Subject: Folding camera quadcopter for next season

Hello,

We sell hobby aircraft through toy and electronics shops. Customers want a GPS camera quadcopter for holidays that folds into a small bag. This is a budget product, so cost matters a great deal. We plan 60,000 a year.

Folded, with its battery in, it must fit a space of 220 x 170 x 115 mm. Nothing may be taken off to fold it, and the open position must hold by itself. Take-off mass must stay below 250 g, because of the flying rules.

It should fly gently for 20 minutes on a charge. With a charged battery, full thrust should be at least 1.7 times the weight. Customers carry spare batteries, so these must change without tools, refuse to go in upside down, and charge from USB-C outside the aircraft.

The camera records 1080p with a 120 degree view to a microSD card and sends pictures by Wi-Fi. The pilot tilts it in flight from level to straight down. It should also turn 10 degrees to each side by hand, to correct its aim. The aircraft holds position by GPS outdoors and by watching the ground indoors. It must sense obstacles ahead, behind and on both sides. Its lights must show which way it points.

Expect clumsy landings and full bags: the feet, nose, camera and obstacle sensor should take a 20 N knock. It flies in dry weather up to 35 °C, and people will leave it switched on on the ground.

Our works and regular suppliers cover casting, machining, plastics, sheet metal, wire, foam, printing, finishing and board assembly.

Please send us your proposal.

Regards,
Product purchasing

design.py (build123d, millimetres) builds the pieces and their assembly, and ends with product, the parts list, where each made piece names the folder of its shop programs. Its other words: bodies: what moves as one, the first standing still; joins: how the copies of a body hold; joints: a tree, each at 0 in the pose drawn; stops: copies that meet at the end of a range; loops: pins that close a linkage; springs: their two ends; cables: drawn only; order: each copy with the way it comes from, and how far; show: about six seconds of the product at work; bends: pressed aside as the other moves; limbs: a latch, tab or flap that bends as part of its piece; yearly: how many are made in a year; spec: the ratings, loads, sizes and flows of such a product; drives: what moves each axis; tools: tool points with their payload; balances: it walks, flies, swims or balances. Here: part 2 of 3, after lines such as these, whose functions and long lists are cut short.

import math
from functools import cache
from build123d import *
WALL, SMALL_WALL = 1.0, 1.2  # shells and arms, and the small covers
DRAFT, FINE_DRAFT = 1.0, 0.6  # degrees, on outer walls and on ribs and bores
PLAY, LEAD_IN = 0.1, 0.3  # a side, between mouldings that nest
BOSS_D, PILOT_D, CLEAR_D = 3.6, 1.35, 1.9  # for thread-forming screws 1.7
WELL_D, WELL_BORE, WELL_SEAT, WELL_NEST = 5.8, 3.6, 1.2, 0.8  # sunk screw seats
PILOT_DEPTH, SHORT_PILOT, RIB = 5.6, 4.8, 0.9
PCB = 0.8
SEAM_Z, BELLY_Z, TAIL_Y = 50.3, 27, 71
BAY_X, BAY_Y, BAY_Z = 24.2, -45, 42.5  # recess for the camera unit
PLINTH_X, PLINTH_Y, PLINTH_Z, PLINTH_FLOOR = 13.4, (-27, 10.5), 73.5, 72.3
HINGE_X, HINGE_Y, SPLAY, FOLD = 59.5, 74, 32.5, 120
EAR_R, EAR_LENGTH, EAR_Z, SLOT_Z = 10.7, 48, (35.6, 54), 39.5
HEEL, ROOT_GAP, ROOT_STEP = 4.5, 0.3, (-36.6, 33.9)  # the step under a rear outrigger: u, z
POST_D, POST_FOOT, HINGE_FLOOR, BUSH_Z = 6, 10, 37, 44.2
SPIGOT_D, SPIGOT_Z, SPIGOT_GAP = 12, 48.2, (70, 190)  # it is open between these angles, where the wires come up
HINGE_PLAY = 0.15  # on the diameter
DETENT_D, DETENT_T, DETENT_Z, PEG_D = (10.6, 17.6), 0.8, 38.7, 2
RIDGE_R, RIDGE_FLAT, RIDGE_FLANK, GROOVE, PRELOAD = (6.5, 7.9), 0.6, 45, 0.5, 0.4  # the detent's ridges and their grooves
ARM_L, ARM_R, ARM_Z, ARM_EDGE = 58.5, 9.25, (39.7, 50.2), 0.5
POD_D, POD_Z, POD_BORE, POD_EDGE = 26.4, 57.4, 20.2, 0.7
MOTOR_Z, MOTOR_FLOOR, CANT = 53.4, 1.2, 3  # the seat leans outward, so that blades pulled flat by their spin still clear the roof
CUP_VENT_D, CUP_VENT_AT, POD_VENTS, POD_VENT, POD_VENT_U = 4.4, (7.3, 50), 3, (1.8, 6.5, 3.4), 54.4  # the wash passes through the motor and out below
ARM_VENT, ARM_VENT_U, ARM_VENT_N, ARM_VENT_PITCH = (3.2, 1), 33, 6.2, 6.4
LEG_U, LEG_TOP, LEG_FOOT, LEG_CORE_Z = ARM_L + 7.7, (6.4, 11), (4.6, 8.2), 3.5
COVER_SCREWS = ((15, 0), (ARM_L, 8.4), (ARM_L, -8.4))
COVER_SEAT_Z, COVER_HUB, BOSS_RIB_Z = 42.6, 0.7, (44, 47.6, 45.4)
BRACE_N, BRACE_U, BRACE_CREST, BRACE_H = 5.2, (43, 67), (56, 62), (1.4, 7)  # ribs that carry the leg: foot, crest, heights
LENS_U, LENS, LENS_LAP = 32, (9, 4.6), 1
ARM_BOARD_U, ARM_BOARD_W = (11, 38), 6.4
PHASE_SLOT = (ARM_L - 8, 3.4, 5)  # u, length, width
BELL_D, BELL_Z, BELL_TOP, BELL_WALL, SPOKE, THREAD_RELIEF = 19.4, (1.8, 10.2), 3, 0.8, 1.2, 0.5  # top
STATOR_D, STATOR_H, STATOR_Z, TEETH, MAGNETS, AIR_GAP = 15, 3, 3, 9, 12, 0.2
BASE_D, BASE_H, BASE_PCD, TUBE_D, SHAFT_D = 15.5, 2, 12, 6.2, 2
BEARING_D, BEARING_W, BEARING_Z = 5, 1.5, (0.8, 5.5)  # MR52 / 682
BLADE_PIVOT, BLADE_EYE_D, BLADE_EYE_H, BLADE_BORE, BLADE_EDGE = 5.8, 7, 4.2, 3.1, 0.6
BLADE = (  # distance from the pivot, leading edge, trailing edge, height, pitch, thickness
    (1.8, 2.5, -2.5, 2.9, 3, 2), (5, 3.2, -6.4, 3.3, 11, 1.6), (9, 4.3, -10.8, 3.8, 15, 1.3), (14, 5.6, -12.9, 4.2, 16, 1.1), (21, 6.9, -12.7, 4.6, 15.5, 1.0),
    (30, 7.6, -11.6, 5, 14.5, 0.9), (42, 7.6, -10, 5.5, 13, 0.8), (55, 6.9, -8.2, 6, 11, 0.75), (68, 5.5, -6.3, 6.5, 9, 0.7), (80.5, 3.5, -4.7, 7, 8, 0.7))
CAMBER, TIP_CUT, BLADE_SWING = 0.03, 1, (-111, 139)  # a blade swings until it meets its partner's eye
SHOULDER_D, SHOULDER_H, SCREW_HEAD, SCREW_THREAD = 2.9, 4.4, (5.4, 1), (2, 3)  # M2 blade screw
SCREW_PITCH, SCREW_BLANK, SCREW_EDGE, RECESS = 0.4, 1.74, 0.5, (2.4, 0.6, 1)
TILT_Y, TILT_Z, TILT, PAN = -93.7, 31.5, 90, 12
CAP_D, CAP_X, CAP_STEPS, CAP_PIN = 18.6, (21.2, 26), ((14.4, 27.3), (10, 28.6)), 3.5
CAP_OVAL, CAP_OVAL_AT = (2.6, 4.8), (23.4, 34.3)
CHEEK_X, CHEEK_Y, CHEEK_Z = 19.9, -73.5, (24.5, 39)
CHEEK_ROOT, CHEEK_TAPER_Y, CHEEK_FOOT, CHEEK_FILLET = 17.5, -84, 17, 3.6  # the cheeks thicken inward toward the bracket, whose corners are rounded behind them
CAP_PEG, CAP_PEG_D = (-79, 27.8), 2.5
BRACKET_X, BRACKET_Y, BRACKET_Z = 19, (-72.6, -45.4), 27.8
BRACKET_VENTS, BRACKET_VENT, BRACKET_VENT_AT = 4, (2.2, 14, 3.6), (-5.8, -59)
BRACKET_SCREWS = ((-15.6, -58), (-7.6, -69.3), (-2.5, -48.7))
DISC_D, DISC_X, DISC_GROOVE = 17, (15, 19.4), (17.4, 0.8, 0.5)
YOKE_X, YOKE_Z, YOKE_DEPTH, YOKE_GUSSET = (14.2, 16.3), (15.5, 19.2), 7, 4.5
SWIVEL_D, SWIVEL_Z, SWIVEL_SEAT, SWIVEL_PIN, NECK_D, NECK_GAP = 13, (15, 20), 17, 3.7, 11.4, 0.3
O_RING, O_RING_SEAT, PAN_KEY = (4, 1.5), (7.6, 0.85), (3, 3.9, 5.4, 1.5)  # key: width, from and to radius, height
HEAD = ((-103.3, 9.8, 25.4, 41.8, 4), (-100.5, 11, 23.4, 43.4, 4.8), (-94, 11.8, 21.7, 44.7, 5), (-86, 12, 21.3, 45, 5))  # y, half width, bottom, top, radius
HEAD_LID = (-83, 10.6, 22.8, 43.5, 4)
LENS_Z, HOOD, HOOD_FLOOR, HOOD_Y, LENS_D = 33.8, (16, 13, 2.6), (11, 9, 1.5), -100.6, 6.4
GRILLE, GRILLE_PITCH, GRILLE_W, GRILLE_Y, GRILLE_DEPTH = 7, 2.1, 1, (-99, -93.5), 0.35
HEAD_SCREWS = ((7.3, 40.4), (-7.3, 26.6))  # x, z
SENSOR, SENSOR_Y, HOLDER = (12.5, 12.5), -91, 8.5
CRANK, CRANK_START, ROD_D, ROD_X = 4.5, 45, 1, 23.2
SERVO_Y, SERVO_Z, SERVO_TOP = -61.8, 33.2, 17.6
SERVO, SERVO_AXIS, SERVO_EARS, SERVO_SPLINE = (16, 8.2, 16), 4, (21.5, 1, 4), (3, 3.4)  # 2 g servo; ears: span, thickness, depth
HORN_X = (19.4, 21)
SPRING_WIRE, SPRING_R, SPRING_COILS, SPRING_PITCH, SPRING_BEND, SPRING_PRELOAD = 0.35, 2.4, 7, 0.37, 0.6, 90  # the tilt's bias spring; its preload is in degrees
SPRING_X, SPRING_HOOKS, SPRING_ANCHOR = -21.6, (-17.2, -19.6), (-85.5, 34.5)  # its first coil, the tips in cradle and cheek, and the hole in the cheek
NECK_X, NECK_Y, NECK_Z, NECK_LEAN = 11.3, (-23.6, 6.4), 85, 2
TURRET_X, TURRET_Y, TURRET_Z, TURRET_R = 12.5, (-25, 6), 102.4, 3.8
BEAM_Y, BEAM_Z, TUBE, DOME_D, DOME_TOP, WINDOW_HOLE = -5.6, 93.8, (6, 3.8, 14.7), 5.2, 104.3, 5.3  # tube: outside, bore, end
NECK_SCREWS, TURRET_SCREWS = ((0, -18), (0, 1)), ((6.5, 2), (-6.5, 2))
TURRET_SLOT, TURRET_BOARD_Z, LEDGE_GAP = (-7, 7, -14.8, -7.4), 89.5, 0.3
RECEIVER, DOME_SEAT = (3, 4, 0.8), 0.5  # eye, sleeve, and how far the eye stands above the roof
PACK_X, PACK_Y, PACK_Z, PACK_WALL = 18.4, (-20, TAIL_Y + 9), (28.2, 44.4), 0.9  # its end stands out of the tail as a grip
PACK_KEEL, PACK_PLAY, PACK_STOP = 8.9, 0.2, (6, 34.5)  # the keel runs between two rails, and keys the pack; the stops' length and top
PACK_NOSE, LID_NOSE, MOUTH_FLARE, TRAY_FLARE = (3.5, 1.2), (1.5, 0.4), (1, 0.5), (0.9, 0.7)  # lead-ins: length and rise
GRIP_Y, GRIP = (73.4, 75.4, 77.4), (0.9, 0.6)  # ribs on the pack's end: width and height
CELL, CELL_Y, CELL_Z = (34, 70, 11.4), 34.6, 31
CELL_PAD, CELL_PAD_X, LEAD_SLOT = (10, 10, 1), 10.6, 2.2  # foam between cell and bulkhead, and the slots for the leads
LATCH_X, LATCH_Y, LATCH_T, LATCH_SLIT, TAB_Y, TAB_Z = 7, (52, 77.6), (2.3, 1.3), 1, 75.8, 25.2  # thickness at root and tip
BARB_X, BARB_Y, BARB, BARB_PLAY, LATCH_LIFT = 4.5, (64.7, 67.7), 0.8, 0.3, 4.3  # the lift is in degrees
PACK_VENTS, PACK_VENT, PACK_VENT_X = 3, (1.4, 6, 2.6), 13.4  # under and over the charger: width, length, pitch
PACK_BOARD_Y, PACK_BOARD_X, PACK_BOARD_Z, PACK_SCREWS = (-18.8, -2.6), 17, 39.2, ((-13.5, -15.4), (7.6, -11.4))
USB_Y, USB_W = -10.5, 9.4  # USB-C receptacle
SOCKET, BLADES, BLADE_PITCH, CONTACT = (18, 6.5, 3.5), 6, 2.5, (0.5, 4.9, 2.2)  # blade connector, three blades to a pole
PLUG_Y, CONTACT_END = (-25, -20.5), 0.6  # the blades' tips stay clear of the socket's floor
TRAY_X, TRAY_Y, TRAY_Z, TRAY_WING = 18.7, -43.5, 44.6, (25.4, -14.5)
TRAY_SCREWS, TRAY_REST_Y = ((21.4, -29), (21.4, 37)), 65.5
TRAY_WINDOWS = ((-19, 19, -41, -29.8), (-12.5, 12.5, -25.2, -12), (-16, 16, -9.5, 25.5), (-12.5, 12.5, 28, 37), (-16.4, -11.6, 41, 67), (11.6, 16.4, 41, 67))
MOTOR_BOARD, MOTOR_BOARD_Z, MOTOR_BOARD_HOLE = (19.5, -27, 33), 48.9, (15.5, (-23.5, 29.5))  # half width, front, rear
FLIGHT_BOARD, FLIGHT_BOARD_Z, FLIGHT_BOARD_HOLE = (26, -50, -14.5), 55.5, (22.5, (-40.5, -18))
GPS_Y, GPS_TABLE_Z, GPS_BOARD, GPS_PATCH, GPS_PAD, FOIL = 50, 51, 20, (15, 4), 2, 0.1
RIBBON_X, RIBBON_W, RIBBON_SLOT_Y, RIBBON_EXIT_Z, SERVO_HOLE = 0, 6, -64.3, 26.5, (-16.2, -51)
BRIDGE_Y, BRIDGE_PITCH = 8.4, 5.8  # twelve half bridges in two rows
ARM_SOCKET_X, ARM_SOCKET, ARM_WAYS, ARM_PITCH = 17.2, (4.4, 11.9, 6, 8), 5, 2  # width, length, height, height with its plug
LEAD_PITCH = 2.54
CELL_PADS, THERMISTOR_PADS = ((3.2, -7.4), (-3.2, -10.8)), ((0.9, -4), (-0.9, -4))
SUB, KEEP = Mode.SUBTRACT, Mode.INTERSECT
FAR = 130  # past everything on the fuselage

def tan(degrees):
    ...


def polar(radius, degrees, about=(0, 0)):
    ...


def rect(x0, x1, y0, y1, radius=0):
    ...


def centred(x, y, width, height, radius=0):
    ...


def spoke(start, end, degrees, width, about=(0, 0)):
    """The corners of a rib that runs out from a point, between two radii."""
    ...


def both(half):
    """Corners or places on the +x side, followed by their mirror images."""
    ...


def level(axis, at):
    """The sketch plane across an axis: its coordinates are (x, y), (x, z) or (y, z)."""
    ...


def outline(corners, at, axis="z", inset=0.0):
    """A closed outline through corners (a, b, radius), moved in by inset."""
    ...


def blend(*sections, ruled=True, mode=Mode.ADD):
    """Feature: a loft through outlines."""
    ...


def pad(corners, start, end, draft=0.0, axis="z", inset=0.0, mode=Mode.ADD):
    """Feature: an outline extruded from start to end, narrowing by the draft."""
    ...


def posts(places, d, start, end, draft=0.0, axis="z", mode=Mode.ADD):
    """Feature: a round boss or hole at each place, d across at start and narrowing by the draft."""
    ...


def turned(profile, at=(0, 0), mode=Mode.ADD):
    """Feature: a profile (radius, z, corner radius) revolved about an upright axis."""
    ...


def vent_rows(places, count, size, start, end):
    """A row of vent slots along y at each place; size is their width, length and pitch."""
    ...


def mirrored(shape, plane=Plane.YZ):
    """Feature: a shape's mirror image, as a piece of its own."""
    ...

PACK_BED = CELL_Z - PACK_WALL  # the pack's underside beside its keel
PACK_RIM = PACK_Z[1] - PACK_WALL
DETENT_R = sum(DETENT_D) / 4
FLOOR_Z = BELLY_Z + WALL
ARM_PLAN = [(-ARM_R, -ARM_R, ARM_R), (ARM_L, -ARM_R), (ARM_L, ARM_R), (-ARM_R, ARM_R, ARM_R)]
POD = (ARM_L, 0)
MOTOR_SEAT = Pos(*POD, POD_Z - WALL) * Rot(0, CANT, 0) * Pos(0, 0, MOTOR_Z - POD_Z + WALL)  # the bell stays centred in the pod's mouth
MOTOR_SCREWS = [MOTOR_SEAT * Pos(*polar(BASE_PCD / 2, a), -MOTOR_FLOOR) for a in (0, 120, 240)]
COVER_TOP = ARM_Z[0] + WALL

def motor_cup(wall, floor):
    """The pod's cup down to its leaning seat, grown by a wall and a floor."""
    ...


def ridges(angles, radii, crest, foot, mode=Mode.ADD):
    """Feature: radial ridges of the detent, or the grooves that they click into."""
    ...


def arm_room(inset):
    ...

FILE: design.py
@cache
def make_arm_a():
    """The front left and rear right arm; it folds toward +y."""
    with BuildPart() as arm:
        with BuildSketch(Plane.XY.offset(ARM_Z[0])):
            add(Face(outline(ARM_PLAN, 0)))
            with Locations((-HEEL, -ARM_R)):
                Rectangle(HEEL + 1, ARM_R, align=Align.MIN)  # the heel, which is the open stop
        extrude(amount=ARM_Z[1] - ARM_Z[0], taper=FINE_DRAFT)
        chamfer(arm.edges().group_by(Axis.Z)[-1].filter_by(lambda e: e.length > 2 * ARM_R + 1 or e.center().X < 0), ARM_EDGE)
        r = POD_D / 2
        top = r - (POD_Z - ARM_Z[0]) * tan(FINE_DRAFT)
        turned([(0, ARM_Z[0]), (r, ARM_Z[0]), (top, POD_Z, POD_EDGE), (0, POD_Z)], POD)
        add(arm_room(WALL), mode=SUB)
        posts(COVER_SCREWS[:1], BOSS_D, COVER_SEAT_Z + PCB, ARM_Z[1] - 0.5, -FINE_DRAFT)
        for end, z in zip((0.7 - ARM_R, ARM_R - 0.7), BOSS_RIB_Z):  # tie that boss to both sides; the wires pass under the shallow rib
            pad(rect(COVER_SCREWS[0][0] - RIB / 2, COVER_SCREWS[0][0] + RIB / 2, *sorted((0, end))), z, ARM_Z[1] - 0.5, -FINE_DRAFT)
        pad(rect(SPIGOT_D / 2 + 0.8, COVER_SCREWS[0][0], -RIB / 2, RIB / 2), BOSS_RIB_Z[2], ARM_Z[1] - 0.5, -FINE_DRAFT)  # and to the pivot's collar
        posts(COVER_SCREWS[1:], BOSS_D, COVER_SEAT_Z, MOTOR_Z - 0.5, -FINE_DRAFT)
        posts([(0, 0)], 2 * (ARM_R - 0.8), SPIGOT_Z, ARM_Z[1] - 0.8)  # collar round the upper pivot
        ribs = [centred(-ARM_R + 1.7, 0, 2.2, WALL), centred(0, ARM_R - 1.7, WALL, 2.2), centred(0, 1.7 - ARM_R, WALL, 2.2)]
        for rib in ribs:  # back the cover against the detent
            pad(rib, COVER_TOP + COVER_HUB, ARM_Z[1] - 0.5, -FINE_DRAFT)
        for side in (1, -1):  # the leg and its braces bear on these
            pad(spoke(POD_BORE / 2 + 0.3, r - 0.7, side * 20, WALL, POD), COVER_TOP, POD_Z - 0.9, -FINE_DRAFT)
            pad(rect(BRACE_U[0] + 0.4, BRACE_U[0] + 0.4 + WALL, *sorted((side * (BRACE_N - RIB), side * (ARM_R - 0.7)))), COVER_TOP + BRACE_H[0], ARM_Z[1] - 0.5, -FINE_DRAFT)
        add(motor_cup(0, 0), mode=SUB)
        posts([(0, 0)], SPIGOT_D + HINGE_PLAY, SPIGOT_Z, ARM_Z[1], mode=SUB)
        posts([(0, 0)], SPIGOT_D + HINGE_PLAY, ARM_Z[1] - LEAD_IN, ARM_Z[1], -45, mode=SUB)
        posts(COVER_SCREWS, PILOT_D, COVER_SEAT_Z, COVER_SEAT_Z + PILOT_DEPTH, mode=SUB)
        through = MOTOR_Z - 2, MOTOR_Z + 1
        posts([tuple(place.position) for place in MOTOR_SCREWS], CLEAR_D + PLAY, *through, mode=SUB)
        posts([tuple(MOTOR_SEAT.position)], BEARING_D, *through, mode=SUB)
        posts([polar(CUP_VENT_AT[0], side * CUP_VENT_AT[1], POD) for side in (1, -1)], CUP_VENT_D, *through, mode=SUB)
        pad(centred(PHASE_SLOT[0], 0, *PHASE_SLOT[1:], 1), *through, mode=SUB)
        with BuildSketch(Plane.XY.offset(ARM_Z[1])):
            with Locations((ARM_VENT_U, 0)), GridLocations(ARM_VENT_PITCH, 2 * ARM_VENT_N, 3, 2):
                RectangleRounded(*ARM_VENT, 0.3)
        extrude(amount=-WALL, mode=SUB)
    return arm.part


@cache
def make_arm_b():
    return mirrored(make_arm_a(), Plane.XZ)


def leg_section(z, inset=0.0):
    share = z / ARM_Z[0]
    return outline(centred(LEG_U, 0, *(foot + (top - foot) * share for foot, top in zip(LEG_FOOT, LEG_TOP)), 1.2), z, inset=inset)


@cache
def make_arm_cover():
    with BuildPart() as cover:
        pad(ARM_PLAN, ARM_Z[0], COVER_TOP, inset=WALL + PLAY)
        posts([POD], POD_D - 2 * (WALL + PLAY), ARM_Z[0], COVER_TOP)
        pad([(min(u, ARM_R - 1.5), *rest) for u, *rest in ARM_PLAN], COVER_TOP, COVER_TOP + COVER_HUB, inset=WALL + PLAY)
        posts([(0, 0)], POST_D + 2.4, COVER_TOP, BUSH_Z, DRAFT)
        posts(COVER_SCREWS, WELL_D, COVER_TOP, COVER_SEAT_Z, DRAFT)
        for n in (-BRACE_N, BRACE_N):
            foot, slope, crest = (rect(*u, n - WALL / 2, n + WALL / 2) for u in (BRACE_U, (BRACE_U[0] + 2, BRACE_U[1]), BRACE_CREST))
            pad(foot, COVER_TOP, COVER_TOP + BRACE_H[0])
            blend(outline(slope, COVER_TOP + BRACE_H[0]), outline(crest, COVER_TOP + BRACE_H[1], inset=0.06))
        blend(leg_section(0), leg_section(ARM_Z[0] - 2 * ARM_EDGE), leg_section(ARM_Z[0], -ARM_EDGE))
        blend(leg_section(LEG_CORE_Z, WALL), leg_section(COVER_TOP, WALL), mode=SUB)
        posts([(0, 0)], POST_D + HINGE_PLAY, ARM_Z[0], BUSH_Z, FINE_DRAFT, mode=SUB)
        posts([(0, 0)], POST_D + HINGE_PLAY + 2 * LEAD_IN, ARM_Z[0], ARM_Z[0] + 2 * LEAD_IN, 45, mode=SUB)
        add(vent_rows([(POD_VENT_U, 0)], POD_VENTS, POD_VENT, ARM_Z[0], COVER_TOP), mode=SUB)
        posts(COVER_SCREWS, WELL_BORE, ARM_Z[0], COVER_SEAT_Z - WELL_SEAT, mode=SUB)
        posts(COVER_SCREWS, CLEAR_D, ARM_Z[0], COVER_SEAT_Z, mode=SUB)
        pad(centred(LENS_U, 0, *LENS, 1.5), ARM_Z[0], COVER_TOP, inset=-PLAY / 2, mode=SUB)
        grooves = [a + side * FOLD / 2 for a in (0, 180) for side in (1, -1)]  # open and folded, for either hand
        ridges(grooves, (RIDGE_R[0] - 0.4, RIDGE_R[1] + 0.4), ARM_Z[0] + GROOVE, ARM_Z[0] - 0.1, SUB)
    return cover.part


@cache
def make_arm_lens():
    with BuildPart() as lens:
        window = centred(LENS_U, 0, *LENS, 1.5)
        pad(window, ARM_Z[0], COVER_TOP)
        pad(window, COVER_TOP, COVER_SEAT_Z, inset=-LENS_LAP)
        pad(window, COVER_SEAT_Z, COVER_TOP + 0.4, DRAFT, inset=0.3, mode=SUB)
    return lens.part


@cache
def make_arm_board():
    """Underside at z = 0; it lies face down over the lens, on the cover's first screw."""
    with BuildPart() as board:
        pad(rect(*ARM_BOARD_U, -ARM_BOARD_W / 2, ARM_BOARD_W / 2, 1), 0, PCB)
        posts(COVER_SCREWS[:1], CLEAR_D, 0, PCB, mode=SUB)
    return board.part


@cache
def make_detent_ring():
    """A ring spring on two feet, with two ridges between them, drawn PRELOAD into their grooves."""
    with BuildPart() as ring:
        with BuildSketch(Plane.XY.offset(DETENT_Z)):
            Circle(DETENT_D[1] / 2)
            Circle(DETENT_D[0] / 2, mode=SUB)
        extrude(amount=DETENT_T)
        feet = [(0, -DETENT_R), (0, DETENT_R)]
        posts(feet, PEG_D + 1, HINGE_FLOOR, DETENT_Z)
        posts(feet, PEG_D, EAR_Z[0] + 0.2, DETENT_Z)
        ridges((0, 180), RIDGE_R, ARM_Z[0] + GROOVE + PRELOAD, DETENT_Z + DETENT_T)
    return ring.part


@cache
def make_motor_base():
    with BuildPart() as base:
        with BuildSketch():
            Circle(BASE_D / 2)
            with PolarLocations(BASE_D / 2, 3, 60):
                Circle(BASE_D / 4, mode=SUB)
        extrude(amount=BASE_H)
        posts([(0, 0)], TUBE_D, 0, BEARING_Z[1] + BEARING_W)
        posts([(0, 0)], BEARING_D - 1, 0, BELL_Z[1], mode=SUB)
        posts([(0, 0)], BEARING_D, 0, BEARING_Z[0] + BEARING_W, mode=SUB)
        posts([(0, 0)], BEARING_D, BEARING_Z[1], BELL_Z[1], mode=SUB)
        with PolarLocations(BASE_PCD / 2, 3):
            Hole(1.6 / 2)
    return base.part


@cache
def make_motor_stator():
    with BuildPart() as stator:
        with BuildSketch(Plane.XY.offset(STATOR_Z)):
            Circle(STATOR_D / 2)
            Circle(STATOR_D / 2 - 0.6, mode=SUB)
            with PolarLocations(STATOR_D / 2, TEETH, 180 / TEETH):
                Rectangle(2, 1.2, mode=SUB)
            with PolarLocations(STATOR_D / 2 - 2.2, TEETH):
                Rectangle(3.8, 1.2)
            Circle(TUBE_D / 2 + 0.8)
            Circle(TUBE_D / 2, mode=SUB)
        extrude(amount=STATOR_H)
        with Locations((0, 0, STATOR_Z + STATOR_H / 2)), PolarLocations(STATOR_D / 2 - 2.1, TEETH):
            Box(2.6, 2.6, STATOR_H + 1.4)  # coils
    return stator.part


@cache
def make_motor_bearing():
    with BuildPart() as bearing:
        posts([(0, 0)], BEARING_D, 0, BEARING_W)
        Hole(SHAFT_D / 2)
    return bearing.part


@cache
def make_motor_bell():
    with BuildPart() as bell:
        r, (low, top) = BELL_D / 2, BELL_Z
        turned([(r - BELL_WALL, low), (r, low), (r, top, 0.5), (0, top), (0, top - BELL_TOP), (r - BELL_WALL, top - BELL_TOP)])
        with BuildSketch(Plane.XY.offset(top)):  # four air windows
            Circle(r - 1.2)
            Circle(2.4, mode=SUB)
            Rectangle(SPOKE, BELL_D, mode=SUB)
            Rectangle(BELL_D, 3.8, mode=SUB)
        extrude(amount=-BELL_TOP, mode=SUB)
        with BuildSketch(Plane.XY.offset(STATOR_Z - 0.2)):  # magnets
            Circle(r - BELL_WALL / 2)
            Circle(STATOR_D / 2 + AIR_GAP, mode=SUB)
            with PolarLocations(STATOR_D / 2 + 0.6, MAGNETS):
                Rectangle(1.6, 0.8, mode=SUB)
        extrude(amount=STATOR_H + 0.4)
        posts([(0, 0)], SHAFT_D, 0.1, top - 1)
        posts([(0, 0)], SHAFT_D + 1, BEARING_Z[1] + BEARING_W, top - 1)
        posts([(0, 0)], SHAFT_D + 1.2, BEARING_Z[0] - 0.4, BEARING_Z[0] - 0.05)  # retaining clip
        posts(both([(BLADE_PIVOT, 0)]), SCREW_THREAD[0], top - BELL_TOP, top, mode=SUB)
        posts(both([(BLADE_PIVOT, 0)]), SCREW_THREAD[0] + 2 * PLAY, top - THREAD_RELIEF, top, mode=SUB)
    return bell.part


def blade_rows(count=25):
    """The blade's rows at even steps, on a smooth curve through the given ones."""
    curves = [Edge.make_spline([(row[0], row[k], 0) for row in BLADE], parameters=[row[0] for row in BLADE]) for k in range(1, 6)]
    first, last = BLADE[0][0], BLADE[-1][0]
    return [(x, *(c.geom_adaptor().Value(x).Y() for c in curves)) for x in (first + (last - first) * k / (count - 1) for k in range(count))]


def blade_section(row):
    """Trailing edge, crest and leading edge on a section's camber line."""
    x, lead, trail, z, pitch, _ = row
    middle = (lead + trail) / 2
    return [Vector(x, t, z + t * tan(pitch) + CAMBER * (lead - trail) * (t == middle)) for t in (trail, middle, lead)]


@cache
def make_blade_a():
    """Turns anticlockwise, seen from above."""
    sections = []
    for row in blade_rows():
        edge = max(BLADE_EDGE, row[5] - 0.7)
        upper, lower = ([p + Vector(0, 0, side * t / 2) for p, t in zip(blade_section(row), (edge, row[5], edge))] for side in (1, -1))
        sections.append(Wire([Edge.make_three_point_arc(*upper), Edge.make_line(upper[2], lower[2]), Edge.make_three_point_arc(*lower[::-1]), Edge.make_line(lower[0], upper[0])]))
    with BuildPart() as blade:
        blend(*sections, ruled=False)
        tip, lead, trail = BLADE[-1][:3]
        for edge, side in ((lead, 1), (trail, -1)):  # the tip's corners are clipped
            pad([(tip + 1, edge - side * (TIP_CUT + 1)), (tip + 1, edge + side * 2), (tip - TIP_CUT - 2, edge + side * 2)], 0, 2 * BLADE[-1][3], mode=SUB)
        r, waist_z = BLADE_EYE_D / 2, BLADE[0][3]
        turned([(0, 0), (r - 0.15, 0), (r, waist_z), (r - 0.05, BLADE_EYE_H), (0, BLADE_EYE_H)])
        Hole(BLADE_BORE / 2)
    return blade.part


@cache
def make_blade_b():
    return mirrored(make_blade_a(), Plane.XZ)


def cross(span, width):
    a, b = span / 2, width / 2
    return [(a, -b), (a, b), (b, b), (b, a), (-b, a), (-b, b), (-a, b), (-a, -b), (-b, -b), (-b, -a), (b, -a), (b, -b)]


@cache
def make_blade_screw():
    """Its shoulder stands on z = 0 and leaves the blade 0.2 of end play."""
    with BuildPart() as screw:
        top, tip = SHOULDER_H + SCREW_HEAD[1], -SCREW_THREAD[1]
        major, blank = SCREW_THREAD[0] / 2, SCREW_BLANK / 2
        turned([(0, tip), (major, tip), (major, -SCREW_PITCH), (blank, -SCREW_PITCH), (blank, 0), (SHOULDER_D / 2, 0), (SHOULDER_D / 2, SHOULDER_H),
                (SCREW_HEAD[0] / 2, SHOULDER_H), (SCREW_HEAD[0] / 2, top, SCREW_EDGE), (0, top)])
        pad(cross(*RECESS[:2]), top - RECESS[2], top, mode=SUB)
    return screw.part


# ---------------------------------------------------------------- Camera unit

TILT_AT, SERVO_AT, SWIVEL_AT = (TILT_Y, TILT_Z), (SERVO_Y, SERVO_Z), (0, TILT_Y)
CRANK_AT, HORN_PIN = polar(CRANK, CRANK_START, TILT_AT), polar(CRANK, CRANK_START, SERVO_AT)
SERVO_MID = SERVO_Y + SERVO[0] / 2 - SERVO_AXIS
ROD_NOTCH = rect(CHEEK_Y - 2, CHEEK_Y + 1, CHEEK_Z[1] - 5, CHEEK_Z[1] - SMALL_WALL - 0.1)  # the pushrod's way out of the cap
CAP_OVAL_END = TILT_Y - CAP_D / 2 + 3.5
BRACKET_PLAN = rect(-BRACKET_X, BRACKET_X, *BRACKET_Y)


def cheek(start, end, draft=0.0, inset=0.0, rear=CHEEK_Y, mode=Mode.ADD):
    """Feature: a cheek's side outline, the round cap with its arm, along x."""
    posts([TILT_AT], CAP_D - 2 * inset, start, end, draft, "x", mode)
    pad(rect(TILT_Y, rear, *CHEEK_Z), start, end, draft, "x", inset, mode)


@cache
def cheek_gap():
    """The room between the cheeks, which opens downward."""
    with BuildPart() as gap:
        pad(both([(CHEEK_X, -FAR), (CHEEK_X, CHEEK_TAPER_Y), (CHEEK_ROOT, BRACKET_Y[0])]), BAY_Z, SWIVEL_Z[0], -FINE_DRAFT, inset=0.15)
    return gap.part


def bracket_notches(mode=Mode.ADD):
    """Feature: the ways out for the servo's shaft and the camera's flat cable."""
    pad(rect(BRACKET_X - 2, BRACKET_X + 1, SERVO_Y - 2, SERVO_Y + 2), SERVO_Z - 2, BAY_Z + 1, -DRAFT, mode=mode)
    pad(centred(RIBBON_X, BRACKET_Y[0], RIBBON_W + 2, 4), BAY_Z - 3, BAY_Z + 1, -DRAFT, mode=mode)


@cache
def make_camera_bracket():
    with BuildPart() as cheeks:
        cheek(-CAP_X[0], CAP_X[0], rear=BRACKET_Y[0] + 1.2)
        add(cheek_gap(), mode=SUB)
        pad(rect(-CHEEK_FOOT, CHEEK_FOOT, BRACKET_Y[0] - 1, 0), 0, BAY_Z, mode=SUB)
    with BuildPart() as bracket:
        pad(BRACKET_PLAN, BAY_Z, BRACKET_Z, FINE_DRAFT)
        add(cheeks.part)
        pad(both([(BRACKET_X, BRACKET_Y[0], CHEEK_FILLET), (BRACKET_X, BRACKET_Y[1])]), BAY_Z, BRACKET_Z + SMALL_WALL, FINE_DRAFT, inset=SMALL_WALL, mode=SUB)
        posts(BRACKET_SCREWS, BOSS_D, BAY_Z, BRACKET_Z + 0.5, -FINE_DRAFT)
        for (x, y), way in zip(BRACKET_SCREWS, ((-1, 0), (0, -1), (0, 1))):  # webs to the wall
            pad(centred(x + 1.5 * way[0], y + 1.5 * way[1], 3 - 0.6 * abs(way[0]), 3 - 0.6 * abs(way[1])), BAY_Z, BRACKET_Z + 0.5, -FINE_DRAFT)
        ear_x = SERVO_TOP - SERVO_EARS[2] - SERVO_EARS[1] / 2
        for x in (ear_x - 1.25, ear_x + 1.25):  # the servo's ears drop between these ribs
            for y0, y1 in ((BRACKET_Y[0] + 0.6, SERVO_MID - SERVO[0] / 2 - PLAY), (SERVO_MID + SERVO[0] / 2 + PLAY, BRACKET_Y[1] - 0.6)):
                pad(rect(x - SMALL_WALL / 2, x + SMALL_WALL / 2, y0, y1), SERVO_Z + 1.5, BRACKET_Z + 0.5, -FINE_DRAFT)
        bracket_notches(SUB)
        add(vent_rows([BRACKET_VENT_AT], BRACKET_VENTS, BRACKET_VENT, BRACKET_Z, BRACKET_Z + SMALL_WALL), mode=SUB)
        posts(BRACKET_SCREWS, PILOT_D, BAY_Z, BAY_Z - PILOT_DEPTH, mode=SUB)
        posts([TILT_AT], CAP_PIN + 2 * PLAY, -CAP_X[0], CAP_X[0], axis="x", mode=SUB)
        for side in (1, -1):
            posts([CAP_PEG], CAP_PEG_D, side * (CAP_X[0] - 0.5), side * (CAP_X[0] + 2.6), axis="x")
            posts([CAP_PEG], CAP_PEG_D, side * (CAP_X[0] + 2.6), side * (CAP_X[0] + 2.85), 45, "x")
        with BuildSketch(Plane.YZ):  # slots for the pushrod and, on the other side, the spring's hook
            with BuildLine(mode=Mode.PRIVATE):
                swing = CenterArc(TILT_AT, CRANK, CRANK_START - 4, TILT + 8)
            SlotArc(swing, ROD_D + 0.5)
        extrude(amount=CAP_X[0], both=True, mode=SUB)
        posts([SPRING_ANCHOR], ROD_D, -CAP_X[0], 0, axis="x", mode=SUB)
    return bracket.part


@cache
def make_side_cap_a():
    """The cap on the +x side; its pin is the cradle's bearing."""
    with BuildPart() as cap:
        posts([TILT_AT], CAP_D, CAP_X[0], CAP_X[1] - 0.5, DRAFT, "x")
        posts([TILT_AT], CAP_D - 2 * (CAP_X[1] - 0.5 - CAP_X[0]) * tan(DRAFT), CAP_X[1] - 0.5, CAP_X[1], 45, "x")
        pad(rect(TILT_Y, CHEEK_Y, *CHEEK_Z), CAP_X[0], CAP_X[1] - 0.2, DRAFT, "x")
        for d, x in CAP_STEPS:
            posts([TILT_AT], d, CAP_X[1] - 0.5, x, 8, "x")
        cheek(CAP_X[0], CAP_X[1] - 0.2 - SMALL_WALL, DRAFT, SMALL_WALL, mode=SUB)
        posts([TILT_AT], CAP_STEPS[0][0] - 2.8, CAP_X[0], CAP_STEPS[0][1] - SMALL_WALL, DRAFT, "x", SUB)
        posts([TILT_AT], CAP_PIN, DISC_X[0] + 1.6, CAP_STEPS[0][1], -FINE_DRAFT, "x")
        posts([TILT_AT], CAP_PIN, DISC_X[0] + 1.6, DISC_X[0] + 1.3, 45, "x")
        posts([CAP_PEG], CAP_PEG_D + 2 * SMALL_WALL, CAP_X[0], CAP_X[1] - 0.5, -DRAFT, "x")
        posts([CAP_PEG], CAP_PEG_D + PLAY, CAP_X[0], CAP_X[0] + 2.95, axis="x", mode=SUB)
        pad(ROD_NOTCH, CAP_X[0], ROD_X + 1, axis="x", mode=SUB)
        with BuildSketch(level("y", CAP_OVAL_END)):
            with Locations(CAP_OVAL_AT):
                Ellipse(CAP_OVAL[0] / 2, CAP_OVAL[1] / 2)
        extrude(amount=CAP_D, mode=SUB)
    return cap.part


@cache
def make_side_cap_b():
    return mirrored(make_side_cap_a())

@cache
def make_camera_cradle():
    with BuildPart() as disc:
        r, (x0, x1), (groove, width, depth) = DISC_D / 2, DISC_X, DISC_GROOVE
        with BuildSketch(Plane.XY.offset(TILT_Z)):
            Polygon(*[(x, TILT_Y + y) for x, y in ((x0 - 0.2, 0), (x0 + 0.1, r - 0.4), (x0 + 0.5, r), (groove - width / 2, r), (groove, r - depth), (groove + width / 2, r), (x1 - 0.3, r), (x1, r - 0.3), (x1, 0))][::-1], align=None)
        revolve(axis=Axis((0, *TILT_AT), (1, 0, 0)))
        with BuildSketch(Plane.YZ.offset(x1)):  # cored out round hub and crank
            with Locations(TILT_AT):
                Circle(r - 1.6)
                Circle(CAP_PIN / 2 + 1.3, mode=SUB)
                Rectangle(DISC_D, 3.2, rotation=CRANK_START, mode=SUB)
        extrude(amount=-2.9, mode=SUB)
    with BuildPart() as cradle:
        (x0, x1), (z0, z1), top = YOKE_X, YOKE_Z, TILT_Z - DISC_D / 2 + 1.2
        yoke = both([(x1, z0, 1), (x1, top), (x0, top), (x0, z1 + YOKE_GUSSET), (x0 - YOKE_GUSSET, z1)])
        blend(*(outline(yoke, TILT_Y + y, "y", abs(y) * tan(DRAFT)) for y in (-YOKE_DEPTH / 2, 0, YOKE_DEPTH / 2)))
        for side in (1, -1):  # the gussets are cored from behind
            pocket = [(side * (x1 - SMALL_WALL), z0 + SMALL_WALL, 0.4), (side * (x1 - SMALL_WALL), z1 + YOKE_GUSSET - 1, 0.4), (side * (x0 - YOKE_GUSSET - 1), z0 + SMALL_WALL, 0.4)]
            pad(pocket, TILT_Y + YOKE_DEPTH / 2, TILT_Y + 0.2, DRAFT, "y", mode=SUB)
        add([disc.part, disc.part.mirror(Plane.YZ)])
        turned([(0, SWIVEL_Z[0]), (SWIVEL_D / 2, SWIVEL_Z[0], 0.6), (SWIVEL_D / 2, SWIVEL_Z[1]), (0, SWIVEL_Z[1])], SWIVEL_AT)
        posts([SWIVEL_AT], SWIVEL_D - 2.6, SWIVEL_Z[0], SWIVEL_SEAT, 3, mode=SUB)
        posts([SWIVEL_AT], SWIVEL_PIN + 2 * PLAY, *SWIVEL_Z, mode=SUB)
        posts([SWIVEL_AT], O_RING_SEAT[0], SWIVEL_Z[1] - O_RING_SEAT[1], SWIVEL_Z[1], mode=SUB)
        notch = 2 * PAN_KEY[2] * math.sin(math.radians(PAN)) + PAN_KEY[0] * math.cos(math.radians(PAN))
        pad(rect(-notch / 2, notch / 2, TILT_Y + O_RING_SEAT[0] / 2 - 0.6, TILT_Y + SWIVEL_D), SWIVEL_Z[1] - PAN_KEY[3], SWIVEL_Z[1], mode=SUB)
        for side in (1, -1):
            posts([TILT_AT], CAP_PIN + 2 * PLAY, side * (DISC_X[0] + 1), side * DISC_X[1], axis="x", mode=SUB)
            posts([CRANK_AT], ROD_D + PLAY, side * (DISC_X[1] - 3), side * DISC_X[1], axis="x", mode=SUB)
    return cradle.part


def head_section(row, inset=0.0, shift=0.0):
    y, half, bottom, top, radius = row
    return outline(rect(-half, half, bottom, top, radius), y + shift, "y", inset)


@cache
def head_body(inset):
    return Solid.make_loft([head_section(row, inset * 1.1, inset * shift) for row, shift in zip(HEAD, (1, 0, 0, 1))], True)


def hood(grow=0.0, mode=Mode.ADD):
    blend(outline(centred(0, LENS_Z, *HOOD), HEAD[0][0], "y", -grow), outline(centred(0, LENS_Z, *HOOD_FLOOR), HOOD_Y + grow, "y", -grow / 2), mode=mode)


@cache
def make_camera_head():
    rim = HEAD[-1][0]
    with BuildPart() as grille:
        with BuildSketch(Plane.XY.offset(LENS_Z)):
            with Locations((0, sum(GRILLE_Y) / 2)), GridLocations(GRILLE_PITCH, 0, GRILLE, 1):
                Rectangle(GRILLE_W, GRILLE_Y[1] - GRILLE_Y[0])
        extrude(amount=HEAD[-1][3] - LENS_Z + 1)
        add(head_body(0).moved(Location((0, 0, -GRILLE_DEPTH))), mode=SUB)
    with BuildPart() as inside:
        hood(WALL)
        posts(HEAD_SCREWS, BOSS_D, rim - 0.5, HEAD[0][0], -FINE_DRAFT, "y")
        for x, z in HEAD_SCREWS:  # webs into the corners
            pad(centred(x + math.copysign(1.8, x), z + math.copysign(1.8, z - LENS_Z), 5.6, 5.6), rim - 0.6, HEAD[0][0], -FINE_DRAFT, "y")
        for x, z in both([(HOLDER / 2 + PLAY + WALL / 2, LENS_Z)]):  # ribs that seat the sensor board and key its lens holder
            pad(centred(x + math.copysign(PLAY, x), z, WALL, 6), SENSOR_Y, HEAD[0][0], -FINE_DRAFT, "y")
        add(head_body(WALL / 2), mode=KEEP)
    with BuildPart() as head:
        add(head_body(0))
        neck = SWIVEL_Z[1] + NECK_GAP
        posts([SWIVEL_AT], NECK_D, neck, LENS_Z - 8, -DRAFT)
        posts([SWIVEL_AT], SWIVEL_PIN, SWIVEL_SEAT - 0.05, neck)
        pad(rect(-PAN_KEY[0] / 2, PAN_KEY[0] / 2, TILT_Y + PAN_KEY[1], TILT_Y + PAN_KEY[2]), neck - PAN_KEY[3], neck + 0.5)
        add(head_body(WALL * 1.15), mode=SUB)
        add(inside.part)
        add(grille.part, mode=SUB)
        hood(mode=SUB)
        posts([(0, LENS_Z)], LENS_D + 2 * PLAY, HOOD_Y - 1, HOOD_Y + 2, axis="y", mode=SUB)
        posts(HEAD_SCREWS, PILOT_D, rim, rim - 0.5 - PILOT_DEPTH, axis="y", mode=SUB)
        posts([SWIVEL_AT], PILOT_D, SWIVEL_SEAT - 1, SWIVEL_SEAT + 4.5, mode=SUB)
    return head.part


HEAD_SEAT_Y, BARREL = HEAD[-1][0] + 0.7, SENSOR_Y - HOOD_Y - 0.3


@cache
def make_head_lid():
    rim, back = HEAD[-1][0], HEAD_LID[0]
    with BuildPart() as lid:
        blend(head_section(HEAD[-1]), head_section(HEAD_LID))
        blend(head_section(HEAD[-1], 1.4), head_section(HEAD_LID, 0.9, -SMALL_WALL), mode=SUB)
        with BuildPart(mode=Mode.PRIVATE) as wells:
            posts(HEAD_SCREWS, WELL_D, rim, back, axis="y")
            blend(head_section(HEAD[-1], 0.5), head_section(HEAD_LID, 0.3, -0.5), mode=KEEP)
        add(wells.part)
        posts(HEAD_SCREWS, CLEAR_D + 2 * SMALL_WALL, rim - 0.5, rim + 0.5, axis="y")
        posts(both([(HOLDER / 2 + WALL, LENS_Z)]), 2, SENSOR_Y + PCB, back - 0.5, -DRAFT, "y")  # press the sensor board home
        posts(HEAD_SCREWS, WELL_BORE - 0.2, HEAD_SEAT_Y, back + 1, axis="y", mode=SUB)
        posts(HEAD_SCREWS, CLEAR_D, rim - 1, back, axis="y", mode=SUB)
        pad(centred(RIBBON_X, RIBBON_EXIT_Z, RIBBON_W + 1, 1.6, 0.5), back - 2, back + 1, axis="y", mode=SUB)
    return lid.part


@cache
def make_camera_module():
    """It looks along +z from the face of its sensor board."""
    with BuildPart() as module:
        pad(centred(0, 0, *SENSOR, 3), -PCB, 0)
        pad(centred(0, 0, HOLDER, HOLDER, 0.5), 0, 4)
        posts([(0, 0)], LENS_D + 1.6, 0, SENSOR_Y - HOOD_Y - WALL)
        posts([(0, 0)], LENS_D, 0, BARREL)
    return module.part


@cache
def make_camera_lens():
    with BuildPart() as lens:
        turned([(0, BARREL), (0, BARREL + 1), (LENS_D / 2 - 1.6, BARREL + 1, 3), (LENS_D / 2 - 0.3, BARREL)])
    return lens.part


@cache
def make_o_ring():
    with BuildPart() as ring:
        Torus(sum(O_RING) / 2, O_RING[1] / 2)
    return ring.part


@cache
def make_washer():
    """ISO 7089 M2."""
    with BuildPart() as washer:
        posts([(0, 0)], 5, 0, 0.3)
        Hole(2.2 / 2)
    return washer.part


@cache
def make_servo_case():
    with BuildPart() as case:
        length, width, height = SERVO
        span, thick, down = SERVO_EARS
        pad(centred(SERVO_MID, SERVO_Z, length, width, 0.6), SERVO_TOP - height, SERVO_TOP, axis="x")
        pad(centred(SERVO_MID, SERVO_Z, span, width, 0.6), SERVO_TOP - down - thick, SERVO_TOP - down, axis="x")
        posts([SERVO_AT], SERVO_SPLINE[0] + PLAY, SERVO_TOP - 3, SERVO_TOP, axis="x", mode=SUB)
    return case.part


@cache
def make_servo_output():
    """Splined shaft with its horn."""
    with BuildPart() as output:
        posts([SERVO_AT], SERVO_SPLINE[0], SERVO_TOP - 2.9, SERVO_TOP + SERVO_SPLINE[1], axis="x")
        with BuildSketch(Plane.YZ.offset(HORN_X[0])):
            with Locations(SERVO_AT):
                Circle(2.6)
            with Locations(polar(CRANK / 2, CRANK_START, SERVO_AT)):
                SlotCenterToCenter(CRANK, 3.2, rotation=CRANK_START)
            with Locations(HORN_PIN):
                Circle((ROD_D + PLAY) / 2, mode=SUB)
        extrude(amount=HORN_X[1] - HORN_X[0])
    return output.part


ROD_BEND, ROD_LEGS = 1.5, (DISC_X[1] - 2.5, HORN_X[0] - 0.1)
ROD_PATH = [(ROD_LEGS[0], *CRANK_AT), (ROD_X, *CRANK_AT), (ROD_X, *HORN_PIN), (ROD_LEGS[1], *HORN_PIN)]


@cache
def make_pushrod():
    with BuildPart() as rod:
        with BuildLine() as path:
            FilletPolyline(*ROD_PATH, radius=ROD_BEND)
        with BuildSketch(Plane(ROD_PATH[0], z_dir=(1, 0, 0))):
            Circle(ROD_D / 2)
        sweep(path=path.line)
    return rod.part


def coil_tangent(hole, side):
    """The angle on the spring's coil at which a leg leaves it for a hole."""
    y, z = hole[0] - TILT_Y, hole[1] - TILT_Z
    return math.degrees(math.atan2(z, y) + side * math.acos(SPRING_R / math.hypot(y, z)))


CRANK_HOOK = polar((ROD_D + PLAY - SPRING_WIRE) / 2, CRANK_START - 90, CRANK_AT)  # each hook bears on one side of its hole
CHEEK_HOOK = SPRING_ANCHOR[0], SPRING_ANCHOR[1] + (ROD_D - SPRING_WIRE) / 2
COIL_START, COIL_END = coil_tangent(CRANK_HOOK, -1), coil_tangent(CHEEK_HOOK, 1)
COIL_ANGLE = 360 * (SPRING_COILS - 1) + (COIL_START - COIL_END) % 360
SPRING_LEGS = [[(tip, *hole), (x, *hole), (x, *polar(SPRING_R, a, TILT_AT))] for tip, hole, x, a in (
    (SPRING_HOOKS[0], CRANK_HOOK, SPRING_X, COIL_START), (SPRING_HOOKS[1], CHEEK_HOOK, SPRING_X - SPRING_PITCH * COIL_ANGLE / 360, COIL_END))]


@cache
def make_tilt_spring():
    """A torsion spring round the other cap's pin. It turns the cradle toward level with 2.3 to 4.5 N mm, so that pushrod, pins and servo gears bear on one flank."""
    with BuildPart() as spring:
        with BuildSketch(Plane.XY.offset(TILT_Z)):  # the coils, drawn as a ring
            first, last = (leg[-1][0] for leg in SPRING_LEGS)
            with Locations(((first + last) / 2, TILT_Y + SPRING_R)):
                Rectangle(first - last + SPRING_WIRE + 0.02, SPRING_WIRE + 0.02)
        revolve(axis=Axis((0, *TILT_AT), (1, 0, 0)))
        for leg in SPRING_LEGS:
            with BuildLine(mode=Mode.PRIVATE) as path:
                FilletPolyline(*leg, radius=SPRING_BEND)
            with BuildSketch(Plane(leg[0], z_dir=(1, 0, 0))):
                Circle(SPRING_WIRE / 2)
            sweep(path=path.line)
    return spring.part


# ---------------------------------------------------------------- Turret

NECK_PLAN = rect(-NECK_X, NECK_X, *NECK_Y, 1.2)
TURRET_FACE = rect(-TURRET_X, TURRET_X, NECK_Z, TURRET_Z, TURRET_R)
WINDOW_FACE = rect(WALL - TURRET_X, TURRET_X - WALL, NECK_Z + WALL, TURRET_Z - WALL, TURRET_R - WALL)
WINDOW_BACK = TURRET_Y[0] + 0.2 + WALL
TURRET_BOARD = (TURRET_X - WALL - 0.7, WINDOW_BACK + 0.2, TURRET_Y[1] - WALL - 0.2)  # half width, front, rear
TURRET_BOARD_TOP, DOME_Z = TURRET_BOARD_Z + PCB, TURRET_Z - DOME_SEAT
TURRET_HATCH = rect(*TURRET_SLOT[:3], BEAM_Y + 3, 1)  # for the lead, and for soldering the receiver


@cache
def make_turret_neck():
    with BuildPart() as neck:
        pad(NECK_PLAN, PLINTH_FLOOR, NECK_Z, NECK_LEAN)
        chamfer(neck.edges().group_by(Axis.Z)[-1], 0.6)
        pad(NECK_PLAN, PLINTH_FLOOR, NECK_Z - SMALL_WALL, NECK_LEAN, inset=1.1 * WALL, mode=SUB)
        posts(NECK_SCREWS, BOSS_D, PLINTH_FLOOR, NECK_Z - 0.5, -FINE_DRAFT)
        posts(NECK_SCREWS, PILOT_D, PLINTH_FLOOR, PLINTH_FLOOR + PILOT_DEPTH, mode=SUB)
        posts(TURRET_SCREWS, CLEAR_D, NECK_Z - 2, NECK_Z, mode=SUB)
        pad(rect(*TURRET_SLOT, 1), NECK_Z - 2, NECK_Z, mode=SUB)
    return neck.part


@cache
def turret_room(inset):
    with BuildPart() as room:
        pad(TURRET_FACE, TURRET_Y[0] - 1, TURRET_Y[1] - inset, FINE_DRAFT * inset, "y", inset * 0.9)
    return room.part


@cache
def make_turret_housing():
    with BuildPart() as housing:
        pad(TURRET_FACE, *TURRET_Y, axis="y")
        fillet(housing.edges().group_by(Axis.Y)[-1], 0.8)
        for side in (1, -1):
            posts([(BEAM_Y, BEAM_Z)], TUBE[0], side * (TURRET_X - 0.5), side * TUBE[2], 2, "x")
        add(turret_room(WALL), mode=SUB)
        for x, y in TURRET_SCREWS:  # screw bosses, drawn out to the rear wall
            pad(rect(x - BOSS_D / 2, x + BOSS_D / 2, NECK_Z + 0.5, TURRET_BOARD_Z - PLAY), y - BOSS_D / 2, TURRET_Y[1] - 0.5, -FINE_DRAFT, "y")
        for side in (1, -1):  # the board slides in between these ledges, whose ends seat the window
            x0, x1 = sorted((side * (TURRET_X - 2.2), side * (TURRET_X - 0.5)))
            for z in (TURRET_BOARD_Z - LEDGE_GAP - PACK_WALL, TURRET_BOARD_TOP + LEDGE_GAP):
                pad(rect(x0, x1, z, z + PACK_WALL), WINDOW_BACK, TURRET_Y[1] - 0.5, -FINE_DRAFT, "y")
        posts([(BEAM_Y, BEAM_Z)], TUBE[1], -TUBE[2], TUBE[2], axis="x", mode=SUB)
        posts([(0, BEAM_Z)], TUBE[1], TURRET_Y[1] - 2, TURRET_Y[1], axis="y", mode=SUB)
        posts([(0, BEAM_Y)], RECEIVER[1] + PLAY, TURRET_Z - 2, TURRET_Z, mode=SUB)
        posts([(0, BEAM_Y)], DOME_D + PLAY, DOME_Z, TURRET_Z, mode=SUB)
        posts(TURRET_SCREWS, PILOT_D, NECK_Z, TURRET_BOARD_Z + 0.1, mode=SUB)
        pad(TURRET_HATCH, NECK_Z, NECK_Z + 2, mode=SUB)
    return housing.part


@cache
def make_turret_window():
    with BuildPart() as window:
        pad(WINDOW_FACE, WINDOW_BACK - WALL, WINDOW_BACK, axis="y")
        posts([(0, BEAM_Z)], WINDOW_HOLE, TURRET_Y[0], WINDOW_BACK, axis="y", mode=SUB)
    return window.part


@cache
def make_turret_dome():
    with BuildPart() as dome:
        r, top = DOME_D / 2, DOME_TOP
        turned([(r - WALL, DOME_Z), (r, DOME_Z), (r, top, 1.7), (0, top), (0, top - WALL), (r - WALL, top - WALL, 1.7 - WALL)])
    return dome.part


@cache
def make_receiver():
    """A leaded infrared receiver on a black sleeve, which lifts its eye into the diffusing dome and plugs the roof against the emitters' light."""
    eye, sleeve, top = RECEIVER[0] / 2, RECEIVER[1] / 2, TURRET_Z + RECEIVER[2]
    with BuildPart() as receiver:
        turned([(0, TURRET_BOARD_TOP), (sleeve, TURRET_BOARD_TOP), (sleeve, DOME_Z - PLAY), (eye, DOME_Z - PLAY), (eye, top, eye - 0.2), (0, top)])
    return receiver.part


@cache
def make_turret_board():
    with BuildPart() as board:
        pad(rect(-TURRET_BOARD[0], TURRET_BOARD[0], *TURRET_BOARD[1:], 1), 0, PCB)
    return board.part


@cache
def make_emitter(d, hood):
    """A leaded infrared LED that looks along +x, in a black sleeve that ends hood past its tip; its leads are bent down onto the board at z = 0."""
    height, tip, r = BEAM_Z - TURRET_BOARD_TOP, 1.2 + 1.7 * d, d / 2
    with BuildPart() as led:
        with BuildSketch(Plane.XY.offset(height)):
            add(Face(outline([(1.5, 0), (tip, 0), (tip, r - 0.1, r - 0.2), (tip - r, r - 0.1), (tip - r, r), (tip + hood, r), (tip + hood, r + 0.3), (1.5, r + 0.3)], 0)))
        revolve(axis=Axis((0, 0, height), (1, 0, 0)))
        for y in (-LEAD_PITCH / 2, LEAD_PITCH / 2):
            pad([(-0.25, 0), (0.25, 0), (0.25, height - 0.25), (2, height - 0.25), (2, height + 0.25), (-0.25, height + 0.25)], y - 0.25, y + 0.25, axis="y")
    return led.part


# ---------------------------------------------------------------- Battery, tray, boards and modules

PACK_PLAN = rect(-PACK_X, PACK_X, *PACK_Y, 1.5)
PACK_BOARD_TOP = PACK_BOARD_Z + PCB
PACK_NOTCHES = (centred(0, PACK_Y[0], SOCKET[0] + 2 * PLAY, 4), centred(PACK_X, USB_Y, 4, USB_W))  # blade socket and USB-C receptacle
PACK_NOTCH_Z = PACK_BOARD_TOP - PLAY
GPS_TABLE, GPS_PAD_PLAN = centred(0, GPS_Y, GPS_BOARD, GPS_BOARD, 2), centred(0, 0, GPS_BOARD - 2, GPS_BOARD - 2, 2)
CONTACT_XS = [(k - (BLADES - 1) / 2) * BLADE_PITCH for k in range(BLADES)]
CONTACT_Z = PACK_BOARD_TOP + SOCKET[2] / 2
MOTOR_BOARD_TOP, FLIGHT_BOARD_TOP = MOTOR_BOARD_Z + PCB, FLIGHT_BOARD_Z + PCB
MOTOR_BOARD_SCREWS = both([(MOTOR_BOARD_HOLE[0], y) for y in MOTOR_BOARD_HOLE[1]])
FLIGHT_BOARD_SCREWS = both([(FLIGHT_BOARD_HOLE[0], y) for y in FLIGHT_BOARD_HOLE[1]])
TRAY_TOP = TRAY_Z + WALL


CELL_FRONT, CELL_BACK = CELL_Y - CELL[1] / 2, CELL_Y + CELL[1] / 2
BULKHEAD_Y = CELL_FRONT - CELL_PAD[2]
CELL_PAD_PLAN = centred(0, 0, *CELL_PAD[:2], 1)
LATCH_ROOT = (LATCH_Y[0], PACK_Z[0] + LATCH_T[0] / 2)


@cache
def pack_body(inset):
    """The case's body: a keel between the two beds that carry the cell, with a lead-in at the nose."""
    length, rise = PACK_NOSE
    with BuildPart() as body:
        sections = []
        for y, lift in ((PACK_Y[0] - 0.3, rise), (PACK_Y[0] + length, 0), (PACK_Y[1] + 1, 0)):
            keel, bed = PACK_KEEL - lift, PACK_BED + lift
            sections.append(outline(both([(keel - 0.05, PACK_Z[0] + lift), (keel, bed), (PACK_X + 3, bed), (PACK_X + 3, PACK_RIM + 3)]), y, "y", inset))
        blend(*sections)
        pad(PACK_PLAN, PACK_RIM, PACK_Z[0] - 1, FINE_DRAFT, inset=inset, mode=KEEP)
    return body.part


@cache
def make_battery_case():
    floor = PACK_Z[0] + PACK_WALL
    with BuildPart() as inside:
        pad(rect(-PACK_X, PACK_X, BULKHEAD_Y - PACK_WALL, BULKHEAD_Y - 0.05), PACK_RIM - WALL, PACK_Z[0], -FINE_DRAFT)  # bulkhead between cell and board
        for x, _ in CELL_PADS:
            pad(centred(x, BULKHEAD_Y, LEAD_SLOT, 4), CELL_Z + 0.5, PACK_RIM, -DRAFT, mode=SUB)
        posts(PACK_SCREWS, BOSS_D, PACK_BOARD_Z, PACK_Z[0], -FINE_DRAFT)
        pad([(LATCH_Y[0] - 6, floor - 0.2), (LATCH_Y[0] - 1.5, PACK_Z[0] + LATCH_T[0]), (LATCH_Y[0], PACK_Z[0] + LATCH_T[0]), (CELL_BACK, PACK_Z[0] + LATCH_T[1]),
             (LATCH_Y[1], PACK_Z[0] + LATCH_T[1]), (LATCH_Y[1], floor - 0.2)], -PACK_KEEL, PACK_KEEL, axis="x")  # the latch's root spans the keel
        add(pack_body(PACK_WALL / 2), mode=KEEP)
    with BuildPart() as case:
        add(pack_body(0))
        for x, y in both([(PACK_X, y) for y in GRIP_Y]):
            pad(centred(x, y, 2 * GRIP[1], GRIP[0] + 0.3), PACK_RIM, PACK_BED + WALL, FINE_DRAFT)
        add(pack_body(PACK_WALL), mode=SUB)
        add(inside.part)
        posts(PACK_SCREWS, PILOT_D, PACK_BOARD_Z, PACK_BOARD_Z - SHORT_PILOT, mode=SUB)
        with BuildSketch(Plane.XY.offset(PACK_Z[0])):  # the latch is a tongue of the keel
            add(Face(outline(rect(-LATCH_X - LATCH_SLIT, LATCH_X + LATCH_SLIT, LATCH_Y[0], LATCH_Y[1] + LATCH_SLIT, 0.4), 0)))
            add(Face(outline(rect(-LATCH_X, LATCH_X, LATCH_Y[0] - 1, LATCH_Y[1]), 0)), mode=SUB)
        extrude(amount=CELL_Z - PACK_Z[0], mode=SUB)
        pad([(BARB_Y[0], PACK_Z[0]), (BARB_Y[1] - 0.6, FLOOR_Z - BARB), (BARB_Y[1], FLOOR_Z - BARB), (BARB_Y[1], PACK_Z[0])], -BARB_X, BARB_X, axis="x")
        add(vent_rows([(x, USB_Y) for x in (0, PACK_VENT_X)], PACK_VENTS, PACK_VENT, PACK_Z[0], CELL_Z), mode=SUB)
        pad(rect(-LATCH_X, LATCH_X, TAB_Y, LATCH_Y[1]), PACK_Z[0], TAB_Z, 3)
        for notch in PACK_NOTCHES:
            pad(notch, PACK_NOTCH_Z, PACK_RIM, -DRAFT, mode=SUB)
    return case.part


@cache
def make_battery_lid():
    with BuildPart() as lid:
        pad(PACK_PLAN, PACK_RIM, PACK_Z[1], DRAFT)
        length, rise = LID_NOSE
        pad([(PACK_Y[0], PACK_Z[1] - rise), (PACK_Y[0] + length, PACK_Z[1]), (PACK_Y[0], PACK_Z[1])], -PACK_X, PACK_X, axis="x", mode=SUB)
        for y in GRIP_Y:
            pad(centred(0, y, 2 * PACK_KEEL, GRIP[0] + 0.3), PACK_Z[1], PACK_Z[1] + GRIP[1], 15)
        for x, y in both([(PACK_X - PACK_WALL - 2, PACK_Y[0] + PACK_WALL + 0.55)]) + [(0, PACK_Y[1] - PACK_WALL - 0.55)]:  # locating tabs
            pad(centred(x, y, 3.8, PACK_WALL), PACK_RIM, PACK_RIM - 0.5)
        back = CELL_BACK + LEAD_IN + PACK_WALL  # this rib stands behind the cell, and stops the latch short of it
        stop = PACK_Z[0] + LATCH_T[1] + (back - LATCH_Y[0]) * tan(LATCH_LIFT)
        pad(rect(1 - LATCH_X, LATCH_X - 1, back - PACK_WALL, back), stop, PACK_RIM, -FINE_DRAFT)
        add(vent_rows([(PACK_VENT_X / 2, USB_Y)], PACK_VENTS, PACK_VENT, PACK_RIM, PACK_Z[1]), mode=SUB)
    return lid.part


@cache
def make_cell_pad():
    with BuildPart() as foam:
        pad(CELL_PAD_PLAN, 0, CELL_PAD[2])
    return foam.part


@cache
def make_cell():
    with BuildPart() as cell:
        pad(centred(0, CELL_Z + CELL[2] / 2, CELL[0], CELL[2], 2), CELL_FRONT, CELL_BACK, axis="y")
    return cell.part


@cache
def make_battery_board():
    with BuildPart() as board:
        pad(rect(-PACK_BOARD_X, PACK_BOARD_X, *PACK_BOARD_Y, 1), 0, PCB)
        posts(PACK_SCREWS, CLEAR_D, 0, PCB, mode=SUB)
    return board.part


@cache
def make_battery_socket():
    with BuildPart() as socket:
        pad(rect(-SOCKET[0] / 2, SOCKET[0] / 2, PACK_Y[0], PACK_Y[0] + SOCKET[1]), PACK_BOARD_TOP, PACK_BOARD_TOP + SOCKET[2] - PLAY)
        for x in CONTACT_XS:
            pad(centred(x, CONTACT_Z, CONTACT[0] + 2 * PLAY, CONTACT[2] + 0.4), PACK_Y[0], PLUG_Y[1] + CONTACT[1] + CONTACT_END, axis="y", mode=SUB)
    return socket.part


@cache
def make_battery_plug():
    with BuildPart() as plug:
        pad(rect(-SOCKET[0] / 2, SOCKET[0] / 2, *PLUG_Y), PACK_BOARD_TOP - 0.5, MOTOR_BOARD_Z)
        for x in CONTACT_XS:
            pad(centred(x, CONTACT_Z, CONTACT[0], CONTACT[2]), PLUG_Y[1], PLUG_Y[1] + CONTACT[1], axis="y")
    return plug.part


def tray_flare(mode=Mode.ADD):
    """Feature: the lead-in at the top of the battery's mouth."""
    (length, rise), end = TRAY_FLARE, TAIL_Y - 0.2
    pad([(end - length, TRAY_Z), (end, TRAY_Z + rise), (end + 1, TRAY_Z + rise), (end + 1, TRAY_Z)], -TRAY_X - 1, TRAY_X + 1, axis="x", mode=mode)


@cache
def make_tray():
    """The roof of the battery bay, which carries the boards and the GPS."""
    with BuildPart() as tray:
        pad(both([(TRAY_WING[0], TRAY_Y, 2), (*TRAY_WING, 2), (TRAY_X, TRAY_WING[1]), (TRAY_X, TAIL_Y - 0.2)]), TRAY_Z, TRAY_TOP)
        x, y = TRAY_SCREWS[1]
        pad(centred(0, y, 2 * (x + 2.2), 7, 1.5), TRAY_Z, TRAY_TOP)
        pad(centred(0, TRAY_REST_Y, 2 * TRAY_X + 4, 3, 1), TRAY_Z, TRAY_TOP)
        for window in TRAY_WINDOWS:
            pad(rect(*window, 1), TRAY_Z, TRAY_TOP, mode=SUB)
        pad(rect(-TRAY_X, TRAY_X, TAIL_Y - 0.2 - 1.1, TAIL_Y - 0.2), TRAY_Z, SEAM_Z - PLAY, FINE_DRAFT)  # closes the tail over the battery
        tray_flare(SUB)
        pad(GPS_TABLE, TRAY_Z, GPS_TABLE_Z, DRAFT)
        pad(GPS_TABLE, TRAY_Z, GPS_TABLE_Z - WALL, DRAFT, inset=WALL, mode=SUB)
        pad(GPS_TABLE, GPS_TABLE_Z - WALL, GPS_TABLE_Z, inset=4, mode=SUB)
        for screws, z in ((MOTOR_BOARD_SCREWS, MOTOR_BOARD_Z), (FLIGHT_BOARD_SCREWS, FLIGHT_BOARD_Z)):
            posts(screws, BOSS_D, z, TRAY_Z, -DRAFT)
            posts(screws, PILOT_D + 0.05, z, max(z - SHORT_PILOT, TRAY_Z), FINE_DRAFT, mode=SUB)
        posts(both(TRAY_SCREWS), CLEAR_D, TRAY_Z, TRAY_TOP, mode=SUB)
    return tray.part


def arm_socket(corner):
    return corner[0] * ARM_SOCKET_X, BRIDGE_Y + 1.5 * corner[1] * BRIDGE_PITCH


def arm_pins(corner):
    """The pins of an arm's socket, from the front: the three phases, with a light wire between each two."""
    x, y = arm_socket(corner)
    return [(x, y + (k - (ARM_WAYS - 1) / 2) * ARM_PITCH) for k in range(ARM_WAYS)]


def board_with_holes(size, screws):
    with BuildPart() as board:
        pad(rect(-size[0], size[0], *size[1:], 2), 0, PCB)
        posts(screws, CLEAR_D, 0, PCB, mode=SUB)
    return board.part
